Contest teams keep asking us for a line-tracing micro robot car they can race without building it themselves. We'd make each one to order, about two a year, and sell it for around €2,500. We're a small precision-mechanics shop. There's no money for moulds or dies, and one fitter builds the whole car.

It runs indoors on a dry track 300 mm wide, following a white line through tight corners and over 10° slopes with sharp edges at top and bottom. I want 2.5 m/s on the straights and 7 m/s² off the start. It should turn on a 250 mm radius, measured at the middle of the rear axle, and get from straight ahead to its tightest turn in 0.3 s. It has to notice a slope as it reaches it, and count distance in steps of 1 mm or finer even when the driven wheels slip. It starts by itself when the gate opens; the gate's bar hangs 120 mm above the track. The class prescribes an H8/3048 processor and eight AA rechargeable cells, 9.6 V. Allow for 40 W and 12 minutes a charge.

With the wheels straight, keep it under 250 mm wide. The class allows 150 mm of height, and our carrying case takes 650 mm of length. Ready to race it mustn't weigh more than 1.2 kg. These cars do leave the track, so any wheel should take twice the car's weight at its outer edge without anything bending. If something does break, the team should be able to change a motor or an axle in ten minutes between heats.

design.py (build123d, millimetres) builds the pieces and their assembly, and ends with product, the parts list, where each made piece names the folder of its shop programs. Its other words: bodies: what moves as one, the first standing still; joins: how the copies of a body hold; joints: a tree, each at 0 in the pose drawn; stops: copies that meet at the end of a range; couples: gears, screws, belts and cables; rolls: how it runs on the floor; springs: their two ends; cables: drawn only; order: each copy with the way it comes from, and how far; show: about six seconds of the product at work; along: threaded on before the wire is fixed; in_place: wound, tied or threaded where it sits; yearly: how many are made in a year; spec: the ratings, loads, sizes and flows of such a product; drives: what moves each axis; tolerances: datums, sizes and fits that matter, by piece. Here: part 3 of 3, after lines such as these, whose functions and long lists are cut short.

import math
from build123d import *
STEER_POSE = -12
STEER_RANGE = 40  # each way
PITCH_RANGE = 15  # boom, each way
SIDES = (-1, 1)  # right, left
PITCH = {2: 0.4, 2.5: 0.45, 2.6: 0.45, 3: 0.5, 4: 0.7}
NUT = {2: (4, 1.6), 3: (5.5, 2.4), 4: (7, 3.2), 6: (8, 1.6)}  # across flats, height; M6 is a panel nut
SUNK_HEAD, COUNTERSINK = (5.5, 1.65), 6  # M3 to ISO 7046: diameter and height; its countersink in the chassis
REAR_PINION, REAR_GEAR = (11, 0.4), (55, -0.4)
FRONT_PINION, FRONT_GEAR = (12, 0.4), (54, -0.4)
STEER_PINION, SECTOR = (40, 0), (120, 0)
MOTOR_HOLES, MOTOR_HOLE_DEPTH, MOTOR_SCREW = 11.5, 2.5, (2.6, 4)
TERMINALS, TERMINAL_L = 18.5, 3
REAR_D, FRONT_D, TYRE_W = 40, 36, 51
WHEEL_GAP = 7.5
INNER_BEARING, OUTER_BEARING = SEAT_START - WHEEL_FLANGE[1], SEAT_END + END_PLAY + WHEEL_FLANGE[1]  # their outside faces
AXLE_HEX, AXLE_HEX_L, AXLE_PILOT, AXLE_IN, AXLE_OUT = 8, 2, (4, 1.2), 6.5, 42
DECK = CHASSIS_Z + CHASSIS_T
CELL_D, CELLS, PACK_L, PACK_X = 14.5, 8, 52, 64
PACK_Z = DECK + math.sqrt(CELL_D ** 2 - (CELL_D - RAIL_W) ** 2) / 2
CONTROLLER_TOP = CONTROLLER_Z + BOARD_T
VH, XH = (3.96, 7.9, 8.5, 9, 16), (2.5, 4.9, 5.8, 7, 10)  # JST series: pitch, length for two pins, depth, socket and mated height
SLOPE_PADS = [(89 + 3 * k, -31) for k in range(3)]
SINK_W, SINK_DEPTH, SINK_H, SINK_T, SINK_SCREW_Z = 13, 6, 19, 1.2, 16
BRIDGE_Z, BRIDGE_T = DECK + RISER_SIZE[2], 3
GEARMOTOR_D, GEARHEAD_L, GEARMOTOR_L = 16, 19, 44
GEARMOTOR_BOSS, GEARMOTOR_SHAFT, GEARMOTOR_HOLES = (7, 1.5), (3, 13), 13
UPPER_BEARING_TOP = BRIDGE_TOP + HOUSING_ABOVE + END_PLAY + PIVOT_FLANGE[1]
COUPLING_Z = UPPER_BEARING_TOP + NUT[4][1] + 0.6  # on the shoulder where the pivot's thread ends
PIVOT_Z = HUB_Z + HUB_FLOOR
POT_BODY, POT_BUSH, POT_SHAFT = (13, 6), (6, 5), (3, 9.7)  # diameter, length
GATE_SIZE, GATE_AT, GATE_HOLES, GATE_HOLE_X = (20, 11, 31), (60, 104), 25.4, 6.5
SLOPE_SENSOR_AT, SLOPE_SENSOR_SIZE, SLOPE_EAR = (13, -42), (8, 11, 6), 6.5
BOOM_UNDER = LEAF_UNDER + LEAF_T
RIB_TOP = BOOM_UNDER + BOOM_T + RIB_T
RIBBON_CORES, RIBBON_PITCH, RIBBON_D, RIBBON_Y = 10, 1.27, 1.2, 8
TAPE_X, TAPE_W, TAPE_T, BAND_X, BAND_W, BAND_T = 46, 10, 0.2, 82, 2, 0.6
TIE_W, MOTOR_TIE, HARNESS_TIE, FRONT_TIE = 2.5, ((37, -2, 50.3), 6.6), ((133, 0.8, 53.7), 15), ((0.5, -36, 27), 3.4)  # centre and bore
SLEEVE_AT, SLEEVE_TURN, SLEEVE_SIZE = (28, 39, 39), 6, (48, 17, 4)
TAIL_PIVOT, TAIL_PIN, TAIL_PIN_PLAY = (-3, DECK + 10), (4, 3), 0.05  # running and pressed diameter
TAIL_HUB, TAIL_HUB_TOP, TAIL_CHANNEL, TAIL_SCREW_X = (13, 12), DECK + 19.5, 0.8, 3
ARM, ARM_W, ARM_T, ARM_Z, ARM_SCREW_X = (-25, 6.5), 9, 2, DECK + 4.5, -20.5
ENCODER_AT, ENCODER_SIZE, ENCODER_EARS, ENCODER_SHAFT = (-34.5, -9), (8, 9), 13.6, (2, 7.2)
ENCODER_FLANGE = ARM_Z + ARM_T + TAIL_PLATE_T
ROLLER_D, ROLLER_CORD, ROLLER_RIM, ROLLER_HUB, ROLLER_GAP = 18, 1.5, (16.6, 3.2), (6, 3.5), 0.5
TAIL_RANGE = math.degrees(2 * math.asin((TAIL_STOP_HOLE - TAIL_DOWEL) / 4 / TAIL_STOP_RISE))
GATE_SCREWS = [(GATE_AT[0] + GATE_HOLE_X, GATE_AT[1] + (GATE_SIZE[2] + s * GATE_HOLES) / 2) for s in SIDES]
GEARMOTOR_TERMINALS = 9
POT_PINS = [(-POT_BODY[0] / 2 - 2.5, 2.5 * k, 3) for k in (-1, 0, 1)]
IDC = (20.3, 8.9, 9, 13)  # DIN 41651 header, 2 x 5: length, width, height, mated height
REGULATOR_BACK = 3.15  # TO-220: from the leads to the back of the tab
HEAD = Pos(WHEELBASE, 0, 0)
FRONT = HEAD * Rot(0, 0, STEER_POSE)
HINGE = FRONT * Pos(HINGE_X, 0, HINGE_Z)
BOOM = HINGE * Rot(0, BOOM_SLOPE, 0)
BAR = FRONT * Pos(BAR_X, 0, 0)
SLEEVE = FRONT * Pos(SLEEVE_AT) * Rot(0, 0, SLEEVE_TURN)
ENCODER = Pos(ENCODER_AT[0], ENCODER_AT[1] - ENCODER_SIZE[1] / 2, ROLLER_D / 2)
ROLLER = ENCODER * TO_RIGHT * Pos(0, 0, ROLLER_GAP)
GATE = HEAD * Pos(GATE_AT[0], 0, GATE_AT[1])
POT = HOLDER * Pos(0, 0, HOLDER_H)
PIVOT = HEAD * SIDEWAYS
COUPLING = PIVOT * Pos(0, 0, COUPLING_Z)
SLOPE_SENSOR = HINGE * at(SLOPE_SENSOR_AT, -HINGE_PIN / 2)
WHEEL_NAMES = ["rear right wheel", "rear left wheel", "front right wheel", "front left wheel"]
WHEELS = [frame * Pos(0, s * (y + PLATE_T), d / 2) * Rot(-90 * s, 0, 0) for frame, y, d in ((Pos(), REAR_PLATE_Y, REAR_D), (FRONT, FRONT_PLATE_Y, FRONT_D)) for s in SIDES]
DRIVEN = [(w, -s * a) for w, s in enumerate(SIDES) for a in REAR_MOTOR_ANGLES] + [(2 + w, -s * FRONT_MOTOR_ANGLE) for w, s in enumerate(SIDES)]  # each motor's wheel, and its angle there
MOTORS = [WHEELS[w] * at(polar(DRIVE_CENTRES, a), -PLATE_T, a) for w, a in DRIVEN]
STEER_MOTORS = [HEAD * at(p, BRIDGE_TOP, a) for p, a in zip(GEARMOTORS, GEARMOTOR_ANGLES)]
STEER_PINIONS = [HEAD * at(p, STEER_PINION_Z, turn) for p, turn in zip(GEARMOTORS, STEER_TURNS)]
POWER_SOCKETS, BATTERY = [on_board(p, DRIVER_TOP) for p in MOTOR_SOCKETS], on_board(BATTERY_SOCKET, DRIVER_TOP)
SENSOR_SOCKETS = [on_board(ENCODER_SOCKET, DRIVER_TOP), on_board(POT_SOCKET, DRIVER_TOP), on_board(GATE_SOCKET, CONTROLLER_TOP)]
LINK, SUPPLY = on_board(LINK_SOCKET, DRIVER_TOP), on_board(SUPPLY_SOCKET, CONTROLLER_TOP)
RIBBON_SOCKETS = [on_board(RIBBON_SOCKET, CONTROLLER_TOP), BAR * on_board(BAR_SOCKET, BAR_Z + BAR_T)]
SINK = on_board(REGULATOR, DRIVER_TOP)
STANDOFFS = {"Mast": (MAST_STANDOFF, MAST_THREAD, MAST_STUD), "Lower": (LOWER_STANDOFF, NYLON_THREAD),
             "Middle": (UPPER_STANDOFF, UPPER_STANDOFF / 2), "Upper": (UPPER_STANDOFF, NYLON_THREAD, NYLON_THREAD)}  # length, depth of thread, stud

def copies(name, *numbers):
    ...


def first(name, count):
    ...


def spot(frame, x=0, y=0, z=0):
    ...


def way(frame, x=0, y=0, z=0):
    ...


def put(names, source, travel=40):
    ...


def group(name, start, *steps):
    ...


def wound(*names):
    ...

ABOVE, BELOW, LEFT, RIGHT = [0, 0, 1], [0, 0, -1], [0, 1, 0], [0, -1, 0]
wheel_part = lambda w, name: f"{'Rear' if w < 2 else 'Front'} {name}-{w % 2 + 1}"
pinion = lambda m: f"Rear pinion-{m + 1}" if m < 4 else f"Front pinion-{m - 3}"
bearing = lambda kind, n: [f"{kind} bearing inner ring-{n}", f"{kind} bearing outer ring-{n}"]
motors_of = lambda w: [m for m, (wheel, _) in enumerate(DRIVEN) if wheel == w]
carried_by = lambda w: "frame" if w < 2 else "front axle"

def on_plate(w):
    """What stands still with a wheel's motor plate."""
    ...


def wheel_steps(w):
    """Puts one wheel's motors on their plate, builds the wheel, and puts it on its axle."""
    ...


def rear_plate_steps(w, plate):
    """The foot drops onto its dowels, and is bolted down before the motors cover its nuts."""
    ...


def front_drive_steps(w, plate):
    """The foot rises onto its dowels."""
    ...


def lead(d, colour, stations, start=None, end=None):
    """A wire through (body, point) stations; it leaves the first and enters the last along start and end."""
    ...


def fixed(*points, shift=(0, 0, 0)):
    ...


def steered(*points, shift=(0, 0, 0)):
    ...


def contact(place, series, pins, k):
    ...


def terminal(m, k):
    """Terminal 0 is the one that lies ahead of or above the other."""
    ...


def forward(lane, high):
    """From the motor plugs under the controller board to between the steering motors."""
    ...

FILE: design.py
def motor_leads():
    leads = []
    for s, plug_place, (upper, lower) in ((-1, POWER_SOCKETS[0], (0, 1)), (1, POWER_SOCKETS[4], (2, 3))):
        for k, (arch, link) in enumerate(((((17, 17.5, 52.5), (11, 14.5, 43)), ((8, 13, 33.5), (-8, 13, 33.5))), (((19, 21, 55), (7, 16, 52)), ((-8, 14.5, 35), (-14, 14, 22))))):
            aside = lambda points: fixed(*[(x, s * y, z) for x, y, z in points])
            leads.append(lead(1.4, "red", contact(plug_place, VH, 2, k if s > 0 else 1 - k) + aside(arch) + terminal(upper, k), ABOVE))
            leads.append(lead(1.4, "red", terminal(upper, k) + aside(link) + terminal(lower, k)))
    drops = (((-6, 18, 47), (1, 21, 60), (13, 20, 58), (19, 14, 38), (21, 13, 21)), ((-7, 20, 47), (-2, 24, 60), (9, 23, 58), (12, 17, 41)))
    tie_x, tie_y, tie_z = FRONT_TIE[0]
    hank = lambda x: ((x + 6, 25, 39), (x + 1, 36, 36.5), (x, 42.5, 32), (x, -tie_y + 1.5, tie_z), (x, -tie_y - 2, tie_z), (x + 2, 26, 32))  # the right motor's spare length
    tied = (((-6, 16, 47), (6, 17, 48), *hank(tie_x + 0.75), (11, 19, 36.5), (19, 13.5, 34), (21, 13, 21)), ((-7, 18, 46), (4, 18.5, 47), *hank(tie_x - 0.75), (6, 19, 36.5), (11, 14.5, 35.5)))
    for s, plug_place, m, ways in ((-1, POWER_SOCKETS[1], 4, tied), (1, POWER_SOCKETS[3], 5, drops)):
        for k, drop in enumerate(ways):
            lane = s * (1.6 + 1.5 * k)
            leads.append(lead(1.4, "red", contact(plug_place, VH, 2, k if s > 0 else 1 - k) + fixed((29, s * (7 + 3 * k), 53)) + forward(lane, 0) + fixed((163, s * (10 + 2 * k), 41 + k))
                              + steered(*[(x, s * y, z) for x, y, z in drop]) + terminal(m, k), ABOVE))
    tops = [[("frame", spot(m, 0, s * GEARMOTOR_TERMINALS / 2, GEARMOTOR_L + TERMINAL_L)) for s in SIDES] for m in STEER_MOTORS]
    for k, s in enumerate(SIDES):
        leads.append(lead(1.4, "red", contact(POWER_SOCKETS[2], VH, 2, k) + fixed((29, s * 1.5, 54)) + forward(s * 0.8, 1.5) + fixed((158, s * 0.8, 54), (157, s * 0.8 - 3, 70), (150, s * 3 - 12, 79.5)) + [tops[0][1 - k]], ABOVE))
        leads.append(lead(1.4, "red", [tops[0][1 - k]] + fixed((145 + 3 * s, 3 * s, 79 + 1.5 * s)) + [tops[1][1 - k]]))
    return leads


def sensor_leads():
    leads = []
    for k, colour in enumerate(("red", "yellow", "brown")):
        off = 1.1 * (k - 1)
        leads.append(lead(1, colour, [("tail", spot(ENCODER, off, ENCODER_SIZE[1] / 2, ENCODER_FLANGE + 4 - ROLLER_D / 2))]
                          + fixed((-30, -4, 36), (-16, 0, 41), (-2, -1, 43), (13, -12, 51), (30, -27, 57), (46, -38, 53), shift=(0, off, 0)) + contact(SENSOR_SOCKETS[0], XH, 3, k), ABOVE, BELOW))
        leads.append(lead(1, colour, [("frame", spot(POT, *POT_PINS[k]))]
                          + fixed((160, -4, 46), (146, -5, 45), (130, -8, 40), (112, -14, 38), (62, -12, 38), shift=(0, off, 0))
                          + fixed((48, -17, 42), (48, -28, 50), (55, -39, 51), shift=(-off, 0, 0)) + contact(SENSOR_SOCKETS[1], XH, 3, k), [-1, 0, 0], BELOW))
    for k, colour in enumerate(("green", "light grey", "green")):
        off = 1.1 * (k - 1)
        leads.append(lead(1, colour, [("front axle", spot(SLOPE_SENSOR, 0, off, SLOPE_SENSOR_SIZE[2]))] + steered((53, -41, 37), (41, -40, 50), (21, -46, 73), (4, -42, 83), shift=(0, off, 0))
                          + fixed((165, -25, 76), (157, -8, 57), (143, -5.4, 52.5), (126, -5.4, 54), shift=(0, 0, off))
                          + fixed((103, 1 - 5 * k, 60), (86 + 3 * k, -8 - 3 * k, 60), (85 + 4 * k, -24, 56)) + [("frame", (*SLOPE_PADS[k], CONTROLLER_TOP))], ABOVE, BELOW))
    leads.append(lead(3, "dark grey", [("frame", spot(GATE, 2.5 - GATE_SIZE[0] / 2, 0, 2.5))] + fixed((215, 2, 87), (197, 3, 67), (180, 2, 59), (158, -1, 53), (133, -1, 52), (115, -1, 58), (99, 8, 66))
                      + contact(SENSOR_SOCKETS[2], XH, 3, 1), [-1, 0, -1], [-0.5, 0.5, -0.7]))
    return leads


def supply_leads():
    leads = []
    for k, colour in enumerate(("red", "black")):  # both leave the pack at the rear of its left cell
        root = (PACK_X - PACK_L / 2, (CELLS - 1) * CELL_D / 2 + 2.6 * (0.5 - k), PACK_Z)
        twist = [(x, y + 1.2 * math.cos(math.pi * (k + n / 2)), z + 1.2 * math.sin(math.pi * (k + n / 2))) for n, (x, y, z) in enumerate(((33.5, 61.5, 29), (44, 61, 40), (55, 60, 48), (66, 60, 55), (79, 55, 56.5)))]
        leads.append(lead(2.2, colour, fixed(root, *twist) + contact(BATTERY, VH, 3, 2 * k), [-1, 0.3, 0], BELOW))
    for k, colour in enumerate(("red", "yellow")):
        leads.append(lead(1.3, colour, contact(SUPPLY, XH, 2, k) + fixed((83, 12, 63), (70, 4, 61), (66, -14, 58), (67, -34, 54), shift=(1.4 * k, -1.4 * k, 0)) + contact(LINK, XH, 6, k), ABOVE, BELOW))
    return leads


def ribbon():
    """Ten cores side by side; each station has the direction in which they are spread."""
    lying, sleeve = RIB_TOP + RIBBON_D / 2 + 0.15, SLEEVE_SIZE[0] / 2
    bar, controller = RIBBON_SOCKETS[1], RIBBON_SOCKETS[0]
    stations = [("boom", bar, (0, 0, IDC[3] - 2), (-1, 0, 0)), ("boom", bar, (0, -IDC[1] / 2 - 1, IDC[3] - 2), (-1, 0, 0)), ("boom", BAR, (-18, 0, 11.5), LEFT),
                ("boom", BOOM, (195, 4, BOOM_UNDER + 3.2), LEFT), ("boom", BOOM, (160, 7, BOOM_UNDER + 2.4), LEFT), ("boom", BOOM, (108, RIBBON_Y + 1, lying + 0.3), LEFT),
                ("boom", BOOM, (BAND_X, RIBBON_Y, lying + BAND_T), LEFT), ("boom", BOOM, (TAPE_X + TAPE_W, RIBBON_Y, lying), LEFT), ("boom", BOOM, (TAPE_X - TAPE_W / 2 - 1, RIBBON_Y, lying), LEFT),
                ("boom", BOOM, (TAPE_X - TAPE_W, RIBBON_Y + 0.5, lying + 0.8), LEFT), ("boom", BOOM, (25, 15, RIB_TOP + 7), (0.5, 0.4, 0.75)), ("front axle", FRONT, (69, 31, 38), (0.2, 0, 1)),
                *[("front axle", SLEEVE, (x, 0, 0), RIGHT) for x in (sleeve + 6, sleeve - 4, 4 - sleeve, -sleeve - 3)],
                ("frame", Pos(), (168, 18, 48), (0.5, -0.5, -0.7)), ("frame", Pos(), (154, 6, 52), BELOW), ("frame", Pos(), (136, 4, 53), BELOW), ("frame", Pos(), (122, 10, 58), (0, -0.8, -0.6)),
                ("frame", controller, (0, -IDC[1] / 2 - 1, IDC[3] - 2), (-1, 0, 0)), ("frame", controller, (0, 0, IDC[3] - 2), (-1, 0, 0))]
    colours = ("black", "white", "grey", "purple", "blue", "green", "yellow", "orange", "red", "brown")
    spread = lambda k: (k - (RIBBON_CORES - 1) / 2) * RIBBON_PITCH
    return [lead(RIBBON_D, colour, [(body, spot(frame, *(Vector(p) + Vector(side).normalized() * spread(k)))) for body, frame, p, side in stations]) for k, colour in enumerate(colours)]


def made(names, material, finish):
    return {name: {"folder": name.lower().replace(" ", "_"), "material": material, "finish": finish} for name in names}


def standard(names, size, finish="stainless steel"):
    return {name: {"bought": size, "finish": finish} for name in names}


def unit(name, finish, material, grams, **more):
    return {"bought": name, "finish": finish, "material": material, "grams": grams, **more}


def thread(d, a, b, male=False, pitch=None):
    return {"male": male, "d": d, "pitch": pitch or PITCH[d], "from": list(a), "to": list(b)}


def standoff_threads(length, depth, stud=0):
    return [thread(3, (0, 0, length), (0, 0, length - depth)), thread(3, (0, 0, 0), (0, 0, -stud or depth), stud > 0)]


def sunk_unit(length, grams):
    root = (3 - COUNTERSINK) / 2
    return unit(f"countersunk screw ISO 7046 M3 x {length}", "stainless steel", "stainless steel 304", grams, threads=[thread(3, (0, 0, root), (0, 0, root + SUNK_HEAD[1] - length), True)])


MOTOR = "brushed DC motor, 260 size, wound for 9.6 V, 9400 rpm, 6.9 mN m and 0.85 A at stall"
GEARMOTOR = "coreless DC motor 16 mm, 9 V 4 W, with planetary gearbox 19:1"
POTENTIOMETER, OPTICAL_ENCODER = "potentiometer 13 mm, 5 kohm, steering angle", "optical encoder 100 pulses a turn, 5 V"
WHEEL_BALLS, PIVOT_BALLS = "flanged ball bearing F684ZZ 4 x 9 x 4", "flanged ball bearing MF115ZZ 5 x 11 x 4"

pieces = {
    **made(["Chassis", "Bridge", "Riser", "Front carrier", "Pivot housing", "Steering hub", "Tail post", "Tail roller"], "aluminium 6061-T6", "aluminium"),
    **made(["Bearing spacer", "Axle collar", "Pivot spacer", "Coupling", "Potentiometer holder"], "aluminium 6061-T6", "aluminium"),
    **made(["Rear motor plate right", "Rear motor plate left", "Front motor plate right", "Front motor plate left", "Mast"], "aluminium 5052-H32", "aluminium"),
    **made(["Steering pinion"], "aluminium 7075-T6", "aluminium"),
    **made(["Stub axle", "Pivot shaft", "Tail pin"], "alloy steel 42CrMo4", "blackened steel"),  # bar that is sold quenched and tempered
    **made(["Hinge pin", "Tail spring"], "stainless steel 304", "stainless steel"),
    **made(["Rear pinion", "Front pinion"], "brass C360", "brass"),
    **made(["Hinge strip", "Hinge leaf", "Tail arm", "Steering sector"], "brass C260", "brass"),
    **made(["Rear drum", "Front drum"], "ABS", "black plastic"),
    **made(["Rear gear", "Front gear", "Tail hub"], "acetal (POM)", "black plastic"),
    **made(["Rear cushion", "Front cushion"], "foam", "dark grey foam"),
    **made(["Rear tyre", "Front tyre"], "silicone", "glossy black plastic"),
    **made(["Boom", "Rib panel", "Bar carrier", "Sensor plate", "Tail plate"], "PC", "clear"),
    **made(["Stop pad"], "rubber", "black rubber"),  # 70 Shore A
    **made(["Tape pad"], "foam", "white foam"),
    **made(["Glide strip", "Nose pad"], "felt", "white felt"),  # polyester pile tape
    **made(["Driver board", "Controller board"], "FR4", "green plastic"),
    **made(["Sensor board"], "FR4", "black plastic"),
    # Screws in tapped metal take medium thread lock, screws in plastic none. So does the pivot nut.
    **standard(["Rear foot screw", "Driver screw", "Middle screw"], "ISO7380 M3x8"),
    **standard(["Controller screw"], "ISO7380 M3x8", "blackened steel"),
    **standard(["Gate screw"], "ISO7380 M3x10"),
    **standard(["Front foot screw"], "ISO7380 M3x5"),
    **standard(["Housing screw"], "ISO7380 M3x6", "brass"),
    **standard(["Sink screw"], "ISO7380 M3x4"),
    **standard(["Hub screw"], "ISO7380 M2.5x10"),
    **standard(["Mast screw"], "ISO7045 M3x6", "brass"),
    **standard(["Strip screw"], "ISO7045 M3x8"),
    **standard(["Arm screw"], "ISO7045 M3x10"),
    **standard(["Tail screw"], "ISO7045 M2x16"),
    **standard(["Gear screw"], "ISO7045 M2x10"),
    **standard(["Ear screw"], "ISO7045 M2x8"),
    **standard(["Gearmotor screw", "Post screw"], "ISO7045 M2x6"),
    **standard(["Boom screw"], "ISO7045 M2x6", "blackened steel"),
    **standard(["Encoder screw"], "ISO7045 M2x6", "brass"),
    **standard(["Bar screw", "Slope screw"], "ISO7045 M2x5"),
    **standard(["Spring screw"], "ISO7045 M2x4"),
    **standard(["Pinion set screw"], "ISO4026 M2x4", "blackened steel"),
    **standard(["Coupling set screw"], "ISO4026 M2x3", "blackened steel"),
    **standard(["Roller set screw"], "ISO4026 M2x2", "blackened steel"),
    **standard(["Pivot nut"], "ISO4032 M4"),
    **standard(["Axle nut", "Wheel nut", "Rear foot nut", "Riser nut", "Strip nut", "Arm nut"], "ISO10511 M3"),
    **standard(["Ear nut", "Slope nut", "Boom nut", "Bar nut"], "ISO10511 M2"),
    **standard(["Rear foot dowel"], "ISO2338 2x4"),
    **standard(["Front foot dowel", "Holder dowel"], "ISO2338 2x5"),
    **standard(["Cross pin"], "ISO2338 2x12"),
    **standard(["Riser dowel"], "ISO2338 2x16"),
    **standard(["Tail dowel"], "ISO2338 2.5x12"),
    **standard(["Roller tyre"], "ORING 14x1.5", "dark grey rubber"),
    "Standoff screw": sunk_unit(8, 0.45),
    "Riser bolt": sunk_unit(25, 1.2),
    "Potentiometer nut": unit("panel nut M6 x 0.75, 8 across flats", "nickel", "brass", 0.4, threads=[thread(6, (0, 0, 0), (0, 0, NUT[6][1]), pitch=0.75)]),
    "Motor screw": unit("thread-forming screw M2.6 x 4, pan head", "zinc steel", "steel", 0.28, threads=[thread(MOTOR_SCREW[0], (0, 0, 0), (0, 0, -MOTOR_SCREW[1]), True)]),
    "Wheel bearing inner ring": unit(WHEEL_BALLS, "steel", "bearing steel 100Cr6", 0.3),

    "Wheel bearing outer ring": unit(WHEEL_BALLS, "steel", "bearing steel 100Cr6", 0.8),
    "Pivot bearing inner ring": unit(PIVOT_BALLS, "steel", "bearing steel 100Cr6", 0.4),
    "Pivot bearing outer ring": unit(PIVOT_BALLS, "steel", "bearing steel 100Cr6", 1.3),
    "Motor can": unit(MOTOR, "zinc steel", "steel", 18, threads=[thread(MOTOR_SCREW[0], (0, s * MOTOR_HOLES / 2, 0), (0, s * MOTOR_HOLES / 2, -MOTOR_HOLE_DEPTH)) for s in SIDES]),
    "Motor end bell": unit(MOTOR, "#b8ab8a plastic", "PA6", 1),
    "Motor rotor": unit(MOTOR, "steel", "steel", 9),
    "Motor capacitor": unit("ceramic suppression capacitor 10 nF 50 V, 18.5 mm leads", "#2f86c8 plastic", "ceramic", 0.1),
    "Can capacitor": unit("ceramic suppression capacitor 10 nF 50 V, 6.4 mm leads", "#2f86c8 plastic", "ceramic", 0.1),
    "Steering gearmotor": unit(GEARMOTOR, "black paint", "steel", 42, threads=[thread(2, (0, s * GEARMOTOR_HOLES / 2, 0), (0, s * GEARMOTOR_HOLES / 2, 3.5)) for s in SIDES]),
    "Gearmotor shaft": unit(GEARMOTOR, "steel", "steel", 1.8),
    "Gearmotor capacitor": unit("ceramic suppression capacitor 10 nF 50 V, 9 mm leads", "#2f86c8 plastic", "ceramic", 0.1),
    "Potentiometer": unit(POTENTIOMETER, "aluminium", "aluminium", 4, threads=[thread(6, (0, 0, 0), (0, 0, -POT_BUSH[1]), True, 0.75)]),
    "Potentiometer shaft": unit(POTENTIOMETER, "steel", "steel", 1),
    "Encoder": unit(OPTICAL_ENCODER, "#2a2622 plastic", "PBT-GF30", 2.5),
    "Encoder shaft": unit(OPTICAL_ENCODER, "steel", "steel", 0.5),
    "Gate sensor": unit("diffuse photoelectric sensor, 6 to 36 V, 25 mA, NPN output", "#2b2b2d plastic", "PBT-GF30", 12,
                        threads=[thread(3, *[(x - GATE_AT[0], s * GATE_SIZE[1] / 2, z - GATE_AT[1]) for s in SIDES]) for x, z in GATE_SCREWS]),
    "Slope sensor": unit("reflective photomicrosensor, 5 V 20 mA", "black plastic", "PBT-GF30", 1),
    "Battery pack": unit("NiMH battery pack, 8 AA cells with welded tabs and a keyed plug, 9.6 V 2 Ah", "#3a7fa0 plastic", "steel", 216),
    "Battery strap": unit("hook and loop strap, 12 mm", "#9ab52c fabric", "fabric", 2),
    "Mast standoff": unit("hexagon standoff M3 x 20, male and female", "nickel", "brass", 3, threads=standoff_threads(*STANDOFFS["Mast"])),
    "Lower standoff": unit("nylon hexagon standoff M3 x 18", "white plastic", "PA6", 0.4, threads=standoff_threads(*STANDOFFS["Lower"])),
    "Middle standoff": unit("nylon hexagon standoff M3 x 14", "white plastic", "PA6", 0.25, threads=standoff_threads(*STANDOFFS["Middle"])),
    "Upper standoff": unit("nylon hexagon standoff M3 x 14, male and female", "white plastic", "PA6", 0.35, threads=standoff_threads(*STANDOFFS["Upper"])),
    "Mast tape": unit("PVC insulating tape, 21 mm", "black plastic", "PVC", 0.5),
    "Ribbon tape": unit("PVC tape, 10 mm", "white plastic", "PVC", 0.2),
    "Tongue tape": unit("PVC tape, 15 mm", "white plastic", "PVC", 0.05),
    "Ribbon sleeve": unit("PVC tape wrap on the ribbon cable", "black plastic", "PVC", 2),
    "Motor lead tie": unit("nylon cable tie 2.5 x 60", "white plastic", "PA6", 0.1),
    "Front lead tie": unit("nylon cable tie 2.5 x 60", "white plastic", "PA6", 0.1),
    "Harness tie": unit("nylon cable tie 2.5 x 100", "light grey plastic", "PA6", 0.15),
    "Rubber band": unit("rubber band, 2 mm", "#d0a040 rubber", "rubber", 0.2),
    "Stacking header": unit("pin header 2 x 15, 2.54 mm", "black plastic", "PBT-GF30", 1.8),
    "Stacking socket": unit("pin socket 2 x 15, 2.54 mm", "black plastic", "PBT-GF30", 2.2),
    "Processor": unit("microcontroller H8/3048, 5 V, 100-pin flat pack 14 x 14 mm", "black plastic", "PBT-GF30", 1.2),
    "Toggle switch": unit("miniature toggle switch for boards, 30 V 4 A", "chrome", "steel", 4),
    "Regulator": unit("low-dropout regulator LF50, TO-220, 5 V 0.5 A", "black plastic", "copper", 2),
    "Heat sink": unit("TO-220 heat sink, 25 K/W", "#8e1c1c paint", "aluminium", 2, threads=[thread(3, (0, REGULATOR_BACK, SINK_SCREW_Z), (0, REGULATOR_BACK + 2, SINK_SCREW_Z))]),
    "Power socket": unit("JST VH header, 2 pins, 10 A", "white plastic", "PA6", 0.6),
    "Power plug": unit("JST VH plug, 2 pins, 10 A", "white plastic", "PA6", 0.7),
    "Battery socket": unit("JST VH header B2P3-VH, 2 pins in 3 ways, 10 A", "white plastic", "PA6", 0.7),
    "Battery plug": unit("JST VH plug, 2 pins in 3 ways, 10 A", "white plastic", "PA6", 0.9),
    "Sensor socket": unit("JST XH header, 3 pins, 3 A", "#e8e2d0 plastic", "PA6", 0.3),
    "Sensor plug": unit("JST XH plug, 3 pins, 3 A", "#e8e2d0 plastic", "PA6", 0.3),
    "Link socket": unit("JST XH header, 6 pins, 3 A", "#e8e2d0 plastic", "PA6", 0.5),
    "Link plug": unit("JST XH plug, 6 pins, 3 A", "#e8e2d0 plastic", "PA6", 0.5),
    "Supply socket": unit("JST XH header, 2 pins, 3 A", "white plastic", "PA6", 0.2),
    "Supply plug": unit("JST XH plug, 2 pins, 3 A", "white plastic", "PA6", 0.2),
    "Ribbon socket": unit("IDC box header connector 2 x 5, 2.54 mm, 1 A", "black plastic", "PBT-GF30", 1.3),
    "Ribbon plug": unit("IDC plug connector 2 x 5, 2.54 mm, 1 A", "black plastic", "PBT-GF30", 1.3),
}
pieces["Stub axle"]["threads"] = [thread(3, (0, 0, -AXLE_IN), (0, 0, -AXLE_PILOT[1]), True), thread(3, (0, 0, AXLE_OUT), (0, 0, OUTER_BEARING + 1), True)]
pieces["Pivot shaft"]["threads"] = [thread(4, (0, 0, COUPLING_Z - PIVOT_Z), (0, 0, UPPER_BEARING_TOP - PIVOT_Z), True)]

bodies = {
    "frame": ["Chassis-1"],
    "front axle": ["Front carrier-1", "Steering hub-1", "Steering sector-1", "Pivot shaft-1", "Cross pin-1", "Pivot spacer-1", "Pivot nut-1", "Coupling-1", "Potentiometer shaft-1",
                   "Front motor plate right-1", "Front motor plate left-1", "Hinge strip-1", "Hinge pin-1", "Slope sensor-1", "Slope screw-1", "Slope nut-1", "Front lead tie-1",
                   "Ribbon sleeve-1",  # it floats with the ribbon's loop
                   *first("Hub screw", 4), *first("Front foot screw", 4), *first("Front foot dowel", 4), *first("Strip screw", 4), *first("Strip nut", 4),
                   *first("Coupling set screw", 2), *first("Pivot bearing inner ring", 2), *on_plate(2), *on_plate(3)],
    "boom": ["Boom-1", "Hinge leaf-1", "Tongue tape-1", "Rib panel-1", "Ribbon tape-1", "Rubber band-1", "Bar carrier-1", "Glide strip-1", "Sensor board-1", "Ribbon socket-2", "Ribbon plug-2",
             *first("Boom screw", 4), *first("Boom nut", 4), *first("Tape pad", 2), *first("Nose pad", 2), *first("Bar screw", 4), *first("Bar nut", 4)],
    "tail": ["Tail hub-1", "Tail arm-1", "Tail screw-1", "Tail plate-1", "Arm screw-1", "Arm nut-1", "Encoder-1", *first("Encoder screw", 2)],
    "tail roller": ["Tail roller-1", "Roller tyre-1", "Roller set screw-1", "Encoder shaft-1"],
    **{name: [wheel_part(w, part) for part in ("drum", "cushion", "tyre", "gear")] + copies("Gear screw", 3 * w + 1, 3 * w + 2, 3 * w + 3) + copies("Wheel bearing outer ring", 2 * w + 1, 2 * w + 2)
       for w, name in enumerate(WHEEL_NAMES)},
    **{f"drive rotor {m + 1}": [f"Motor rotor-{m + 1}", pinion(m)] for m in range(len(MOTORS))},
    **{f"steering rotor {n}": [f"Gearmotor shaft-{n}", f"Steering pinion-{n}", f"Pinion set screw-{n}"] for n in (1, 2)},
}


def hinge(name, on, moves, place, axis, **more):
    return {"name": name, "type": "hinge", "on": on, "moves": moves, "at": spot(place), "axis": axis, **more}


axle_way = lambda w: LEFT if w < 2 else way(FRONT, y=1)
ratio = lambda w: REAR_GEAR[0] / REAR_PINION[0] if w < 2 else FRONT_GEAR[0] / FRONT_PINION[0]
STEER_ENDS = [s * STEER_RANGE - STEER_POSE for s in SIDES]
STALL, RUNNING, MOTOR_RPM = 0.0069, 0.0014, 9400  # N m of one drive motor at 9.6 V
MESH_EFFICIENCY = 0.95
at_wheel = lambda w, torque: round(torque * len(motors_of(w)) * ratio(w) * MESH_EFFICIENCY, 4)

product = {
    "name": "Line-tracing micro robot car",
    "yearly": 2,
    "pieces": pieces,
    "bodies": bodies,
    "joins": [
        *[[pinion(m), f"Motor rotor-{m + 1}", "press"] for m in range(len(MOTORS))],
        *[[f"Motor capacitor-{m + 1}", f"Motor can-{m + 1}", "solder"] for m in range(len(MOTORS))],
        *[[f"Can capacitor-{2 * m + n}", f"Motor can-{m + 1}", "solder"] for m in range(len(MOTORS)) for n in (1, 2)],
        *[[f"Gearmotor capacitor-{n}", f"Steering gearmotor-{n}", "solder"] for n in (1, 2)],
        *[[wheel_part(w, a), wheel_part(w, b), "glue"] for w in range(4) for a, b in (("cushion", "drum"), ("tyre", "cushion"))],  # double-sided tape, with silicone adhesive on the tread's side
        *[[f"Wheel bearing outer ring-{2 * w + n}", wheel_part(w, "drum"), "press"] for w in range(4) for n in (1, 2)],
        *[[ring, "Pivot housing-1", "press"] for ring in first("Pivot bearing outer ring", 2)],
        *[[pin, seat, "press"] for name, count, seat in (("Rear foot dowel", 4, "Chassis-1"), ("Front foot dowel", 4, "Front carrier-1"), ("Riser dowel", 2, "Riser-1"), ("Holder dowel", 1, "Bridge-1"))
          for pin in first(name, count)],
        *[[pad, "Chassis-1", "glue"] for pad in first("Stop pad", 2)],  # contact cement in the dovetail
        ["Pivot shaft-1", "Steering hub-1", "press"], ["Cross pin-1", "Steering hub-1", "press"], ["Cross pin-1", "Pivot shaft-1", "press"],
        ["Tail pin-1", "Tail post-1", "press"], ["Tail dowel-1", "Tail post-1", "press"],
        ["Roller tyre-1", "Tail roller-1", "press"],  # held by its own stretch
        ["Hinge pin-1", "Hinge strip-1", "crimp"],  # the fixed knuckles are squeezed onto the pin
        ["Rib panel-1", "Boom-1", "glue"],  # solvent cement
        ["Glide strip-1", "Bar carrier-1", "glue"], ["Ribbon tape-1", "Rib panel-1", "glue"],
        *[[pad, other, "glue"] for pad in first("Tape pad", 2) for other in ("Boom-1", "Bar carrier-1")], *[[pad, "Sensor board-1", "glue"] for pad in first("Nose pad", 2)],  # pads, strip and tapes are self-adhesive
        ["Mast tape-1", "Mast-1", "glue"], ["Tongue tape-1", "Hinge leaf-1", "glue"], ["Rubber band-1", "Rib panel-1", "tie"],
        *[["Battery strap-1", other, "tie"] for other in ("Battery pack-1", "Chassis-1")],  # it closes by hook and loop at the left side, clear of the boards
        *[[part, "Driver board-1", "solder"] for part in [*first("Power socket", 5), *first("Sensor socket", 2), *first("Toggle switch", 2), "Battery socket-1", "Link socket-1", "Stacking header-1", "Regulator-1"]],
        *[[part, "Controller board-1", "solder"] for part in ("Sensor socket-3", "Supply socket-1", "Ribbon socket-1", "Stacking socket-1", "Processor-1")],
        ["Ribbon socket-2", "Sensor board-1", "solder"],
        # Plugs come out again: their contacts and a latch or detent hold them
        *[[f"{kind} plug-{n}", f"{kind} socket-{n}", "press"] for kind, count in (("Power", 5), ("Battery", 1), ("Sensor", 3), ("Link", 1), ("Supply", 1), ("Ribbon", 2)) for n in range(1, count + 1)],
    ],
    "joints": [
        hinge("steering", "frame", "front axle", HEAD * Pos(0, 0, BRIDGE_Z), ABOVE, range=STEER_ENDS),
        # Boom and tail rest on the track, and fall below it only over a crest or when the car is lifted
        hinge("boom pitch", "front axle", "boom", HINGE, way(FRONT, y=1), range=[-PITCH_RANGE, PITCH_RANGE], holds_by="load", lifted=True),
        hinge("tail arm", "frame", "tail", Pos(TAIL_PIVOT[0], 0, TAIL_PIVOT[1]), LEFT, range=[-TAIL_RANGE, TAIL_RANGE], lifted=True),
        hinge("tail roller", "tail", "tail roller", ROLLER, LEFT),
        *[hinge(name, carried_by(w), name, WHEELS[w] * Pos(0, 0, WHEEL_GAP + TYRE_W / 2), axle_way(w)) for w, name in enumerate(WHEEL_NAMES)],
        *[hinge(f"drive rotor {m + 1}", carried_by(w), f"drive rotor {m + 1}", MOTORS[m], axle_way(w)) for m, (w, _) in enumerate(DRIVEN)],
        *[hinge(f"steering rotor {n}", "frame", f"steering rotor {n}", place, ABOVE) for n, place in enumerate(STEER_MOTORS, 1)],
    ],
    "stops": [
        *[{"joint": "steering", "at": end, "between": ["Front carrier-1", f"Stop pad-{n}"]} for n, end in enumerate(STEER_ENDS, 1)],
        *[{"joint": "boom pitch", "at": s * PITCH_RANGE, "between": ["Hinge leaf-1", "Hinge strip-1"]} for s in SIDES],
        *[{"joint": "tail arm", "at": s * TAIL_RANGE, "between": ["Tail hub-1", "Tail dowel-1"]} for s in SIDES],
    ],
    "couples": [
        *[{"follows": f"drive rotor {m + 1}", "drive": WHEEL_NAMES[w], "ratio": -ratio(w), "between": [pinion(m), wheel_part(w, "gear")]} for m, (w, _) in enumerate(DRIVEN)],
        *[{"follows": f"steering rotor {n}", "drive": "steering", "ratio": -SECTOR[0] / STEER_PINION[0], "between": [f"Steering pinion-{n}", "Steering sector-1"]} for n in (1, 2)],
    ],
    "drives": [
        # The steering and each rear wheel have two motors: the first is named, and the ratings are those of both
        {"joint": "steering", "by": ["Steering gearmotor-1", "Gearmotor shaft-1"], "rated": 0.3, "peak": 0.95, "speed": 600},
        *[{"joint": name, "by": [f"Motor can-{motors_of(w)[0] + 1}", f"Motor rotor-{motors_of(w)[0] + 1}"], "rated": at_wheel(w, RUNNING),
           "peak": at_wheel(w, STALL), "speed": round(MOTOR_RPM * 6 / ratio(w))} for w, name in enumerate(WHEEL_NAMES)],
    ],
    "rolls": {"along": [1, 0, 0], "wheels": [[name, wheel_part(w, "tyre")] for w, name in enumerate(WHEEL_NAMES)] + [["tail roller", "Roller tyre-1"]]},
    "springs": [{"copy": "Tail spring-1", "from": ["frame", [TAIL_SCREW_X, 0, DECK]], "to": ["tail", [TAIL_SCREW_X, 0, ARM_Z]]}],
    # Rails: 9.6 V, 10 A fuse, from the pack (red and black pair, three-way battery plug). The motor toggle cuts the five bridges, and is the stop switch.
    # The logic toggle, behind a 1 A fuse, feeds 5 V, 0.4 A, from a regulator that holds down to 6 V at the pack; under 4.6 V a supervisor resets the controller, and the bridges brake.
    # Rear motors, two in parallel a side: outer motor plugs, 1.7 A at stall, resettable fuse 0.75 A. Front motors: the plugs next to these, 0.85 A, 0.35 A fuse.
    # Steering gearmotors, in parallel: middle plug, 3 A, 1.1 A fuse. All stalled at full voltage, the pack gives 8.5 A. The bridges brake; there is no other brake.
    # Tail encoder and steering potentiometer: 5 V, three-pin plugs on the driver board. Gate sensor: 9.6 V, grey cable to the controller board. Slope sensor: 5 V, green and grey leads to the controller board.
    # Sensor bar: 5 V and eight outputs on the ribbon. Controller board: 5 V by the red and yellow link, signals by the stacking header.
    "cables": motor_leads() + sensor_leads() + supply_leads() + ribbon(),
    "order": [
        {"put": ["Chassis-1"]}, put(first("Rear foot dowel", 4), ABOVE), put(first("Stop pad", 2), ABOVE),
        put("Tail post-1", ABOVE), put(first("Post screw", 2), BELOW), put("Spring screw-1", BELOW), put("Tail spring-1", ABOVE),
        group("tail", "Tail arm-1", put("Tail hub-1", ABOVE), put("Tail screw-1", ABOVE), put("Tail plate-1", ABOVE), put("Arm screw-1", ABOVE), put("Arm nut-1", BELOW),
              put(["Encoder-1", "Encoder shaft-1"], RIGHT), put(first("Encoder screw", 2), ABOVE)),
        put("@tail", ABOVE), put("Tail pin-1", RIGHT, 70), put("Tail dowel-1", LEFT, 70),
        *rear_plate_steps(0, "Rear motor plate right-1"), *rear_plate_steps(1, "Rear motor plate left-1"), *wheel_steps(0), *wheel_steps(1),
        group("roller", "Tail roller-1", put("Roller tyre-1", RIGHT)), put("@roller", RIGHT, 100), put("Roller set screw-1", ABOVE),
        group("riser", "Riser-1", put(first("Riser dowel", 2), ABOVE)), put("@riser", ABOVE),
        group("front end", "Front carrier-1", put(first("Front foot dowel", 4), BELOW),
              group("pivot", "Steering hub-1", put("Pivot shaft-1", ABOVE), put("Cross pin-1", way(PIVOT, x=1))),
              put("@pivot", ABOVE), put("Steering sector-1", ABOVE), put(first("Hub screw", 4), ABOVE),
              group("steering head", "Bridge-1", put("Holder dowel-1", ABOVE),
                    put(["Steering gearmotor-1", "Gearmotor shaft-1"], ABOVE), put(["Steering gearmotor-2", "Gearmotor shaft-2"], ABOVE), put(first("Gearmotor capacitor", 2), ABOVE),
                    put(first("Gearmotor screw", 4), BELOW), put(first("Steering pinion", 2), BELOW), *[put(f"Pinion set screw-{n}", way(place, x=1)) for n, place in enumerate(STEER_PINIONS, 1)],
                    group("housing", "Pivot housing-1", put(bearing("Pivot", 1), BELOW), put("Pivot spacer-1", ABOVE), put(bearing("Pivot", 2), ABOVE)), put("@housing", ABOVE)),
              put("@steering head", ABOVE, 50), put("Pivot nut-1", ABOVE, 50), put("Coupling-1", ABOVE, 50), put("Coupling set screw-1", way(COUPLING, x=1), 60),
              group("potentiometer", "Potentiometer holder-1", put(["Potentiometer-1", "Potentiometer shaft-1"], ABOVE), put("Potentiometer nut-1", BELOW)),
              put("@potentiometer", ABOVE), put(first("Housing screw", 2), ABOVE, 60), put(first("Mast standoff", 2), ABOVE, 60), put("Coupling set screw-2", way(COUPLING, x=1), 60),
              *front_drive_steps(2, "Front motor plate right-1"), *front_drive_steps(3, "Front motor plate left-1"),
              put(first("Front foot screw", 4), BELOW), put("Hinge strip-1", ABOVE), put(first("Strip screw", 4), ABOVE), put(first("Strip nut", 4), BELOW),
              put("Slope sensor-1", ABOVE), put("Slope screw-1", ABOVE), put("Slope nut-1", BELOW)),
        put("@front end", ABOVE, 60), put(first("Riser bolt", 2), BELOW), put(first("Riser nut", 2), ABOVE, 60),
        group("boom", "Hinge leaf-1", put("Tongue tape-1", way(BOOM, z=1)), put("Boom-1", way(BOOM, z=1)), put("Rib panel-1", way(BOOM, z=1)), put(first("Boom screw", 4), way(BOOM, z=1)), put(first("Boom nut", 4), way(BOOM, z=-1)), wound("Rubber band-1"),
              group("sensor bar", "Sensor board-1", put("Ribbon socket-2", ABOVE), put("Bar carrier-1", BELOW), put(first("Bar screw", 4), ABOVE), put(first("Bar nut", 4), BELOW),
                    put("Glide strip-1", BELOW), put(first("Nose pad", 2), BELOW), put(first("Tape pad", 2), ABOVE)),
              put("@sensor bar", BELOW)),
        put("@boom", ABOVE, 80), put("Hinge pin-1", way(FRONT, y=1), 150),
        group("mast", "Mast-1", put("Sensor plate-1", LEFT), put(first("Ear screw", 2), RIGHT), put(first("Ear nut", 2), LEFT), put("Gate sensor-1", LEFT), put(first("Gate screw", 2), RIGHT), wound("Mast tape-1")),
        put("@mast", ABOVE), put(first("Mast screw", 2), ABOVE, 100),
        put(first("Lower standoff", 4), ABOVE, 70), put(first("Standoff screw", 4), BELOW),
        group("driver", "Driver board-1", put([*first("Power socket", 5), *first("Sensor socket", 2), *first("Toggle switch", 2), "Battery socket-1", "Link socket-1", "Stacking header-1"], ABOVE),
              group("regulator", "Regulator-1", put("Heat sink-1", way(SINK, y=1)), put("Sink screw-1", way(SINK, y=-1))), put("@regulator", ABOVE),
              put(first("Middle standoff", 2), ABOVE), put(first("Middle screw", 2), BELOW)),
        put("@driver", ABOVE, 70), put(first("Driver screw", 2), ABOVE, 70), put(first("Upper standoff", 2), ABOVE, 70),
        group("controller", "Controller board-1", put("Processor-1", ABOVE), put(["Sensor socket-3", "Supply socket-1", "Ribbon socket-1"], ABOVE), put("Stacking socket-1", BELOW)),
        put("@controller", ABOVE, 70), put(first("Controller screw", 4), ABOVE, 70),
        {"put": ["Battery pack-1"], "path": [[0, 0, 1.6], [0, 140, 0]]}, {"put": ["Battery strap-1"], "in_place": "tied"},
        put([*first("Power plug", 5), *first("Sensor plug", 3), "Battery plug-1", "Link plug-1", "Supply plug-1", *first("Ribbon plug", 2)], ABOVE, 70),
        put("Ribbon tape-1", way(BOOM, z=1)), wound("Ribbon sleeve-1"), {"put": ["Motor lead tie-1", "Harness tie-1", "Front lead tie-1"], "in_place": "tied"},
    ],
    # Dowel and pin holes are reamed through both pieces, clamped square on a surface plate
    "tolerances": {"together": [*[[seat, f"{end} motor plate {side}"] for seat, end in (("Chassis", "Rear"), ("Front carrier", "Front")) for side in ("right", "left")],
                                ["Chassis", "Riser"], ["Riser", "Bridge"], ["Bridge", "Potentiometer holder"], ["Steering hub", "Pivot shaft"]]},
    "show": [
        {"move": {"steering": -STEER_POSE, "roll": 120}, "seconds": 1},
        {"move": {"steering": 45, "roll": 240}, "seconds": 1.3},
        {"move": {"steering": -22, "roll": 400}, "seconds": 1.7},
        {"move": {"steering": -STEER_POSE, "boom pitch": -10, "tail arm": 8, "roll": 520}, "seconds": 1.2},
        {"move": {"steering": 0, "boom pitch": 0, "tail arm": 0, "roll": 600}, "seconds": 1},
    ],
    "spec": {"grams": 920, "volts": 9.6, "watts": 40, "run_hours": 0.2},
}
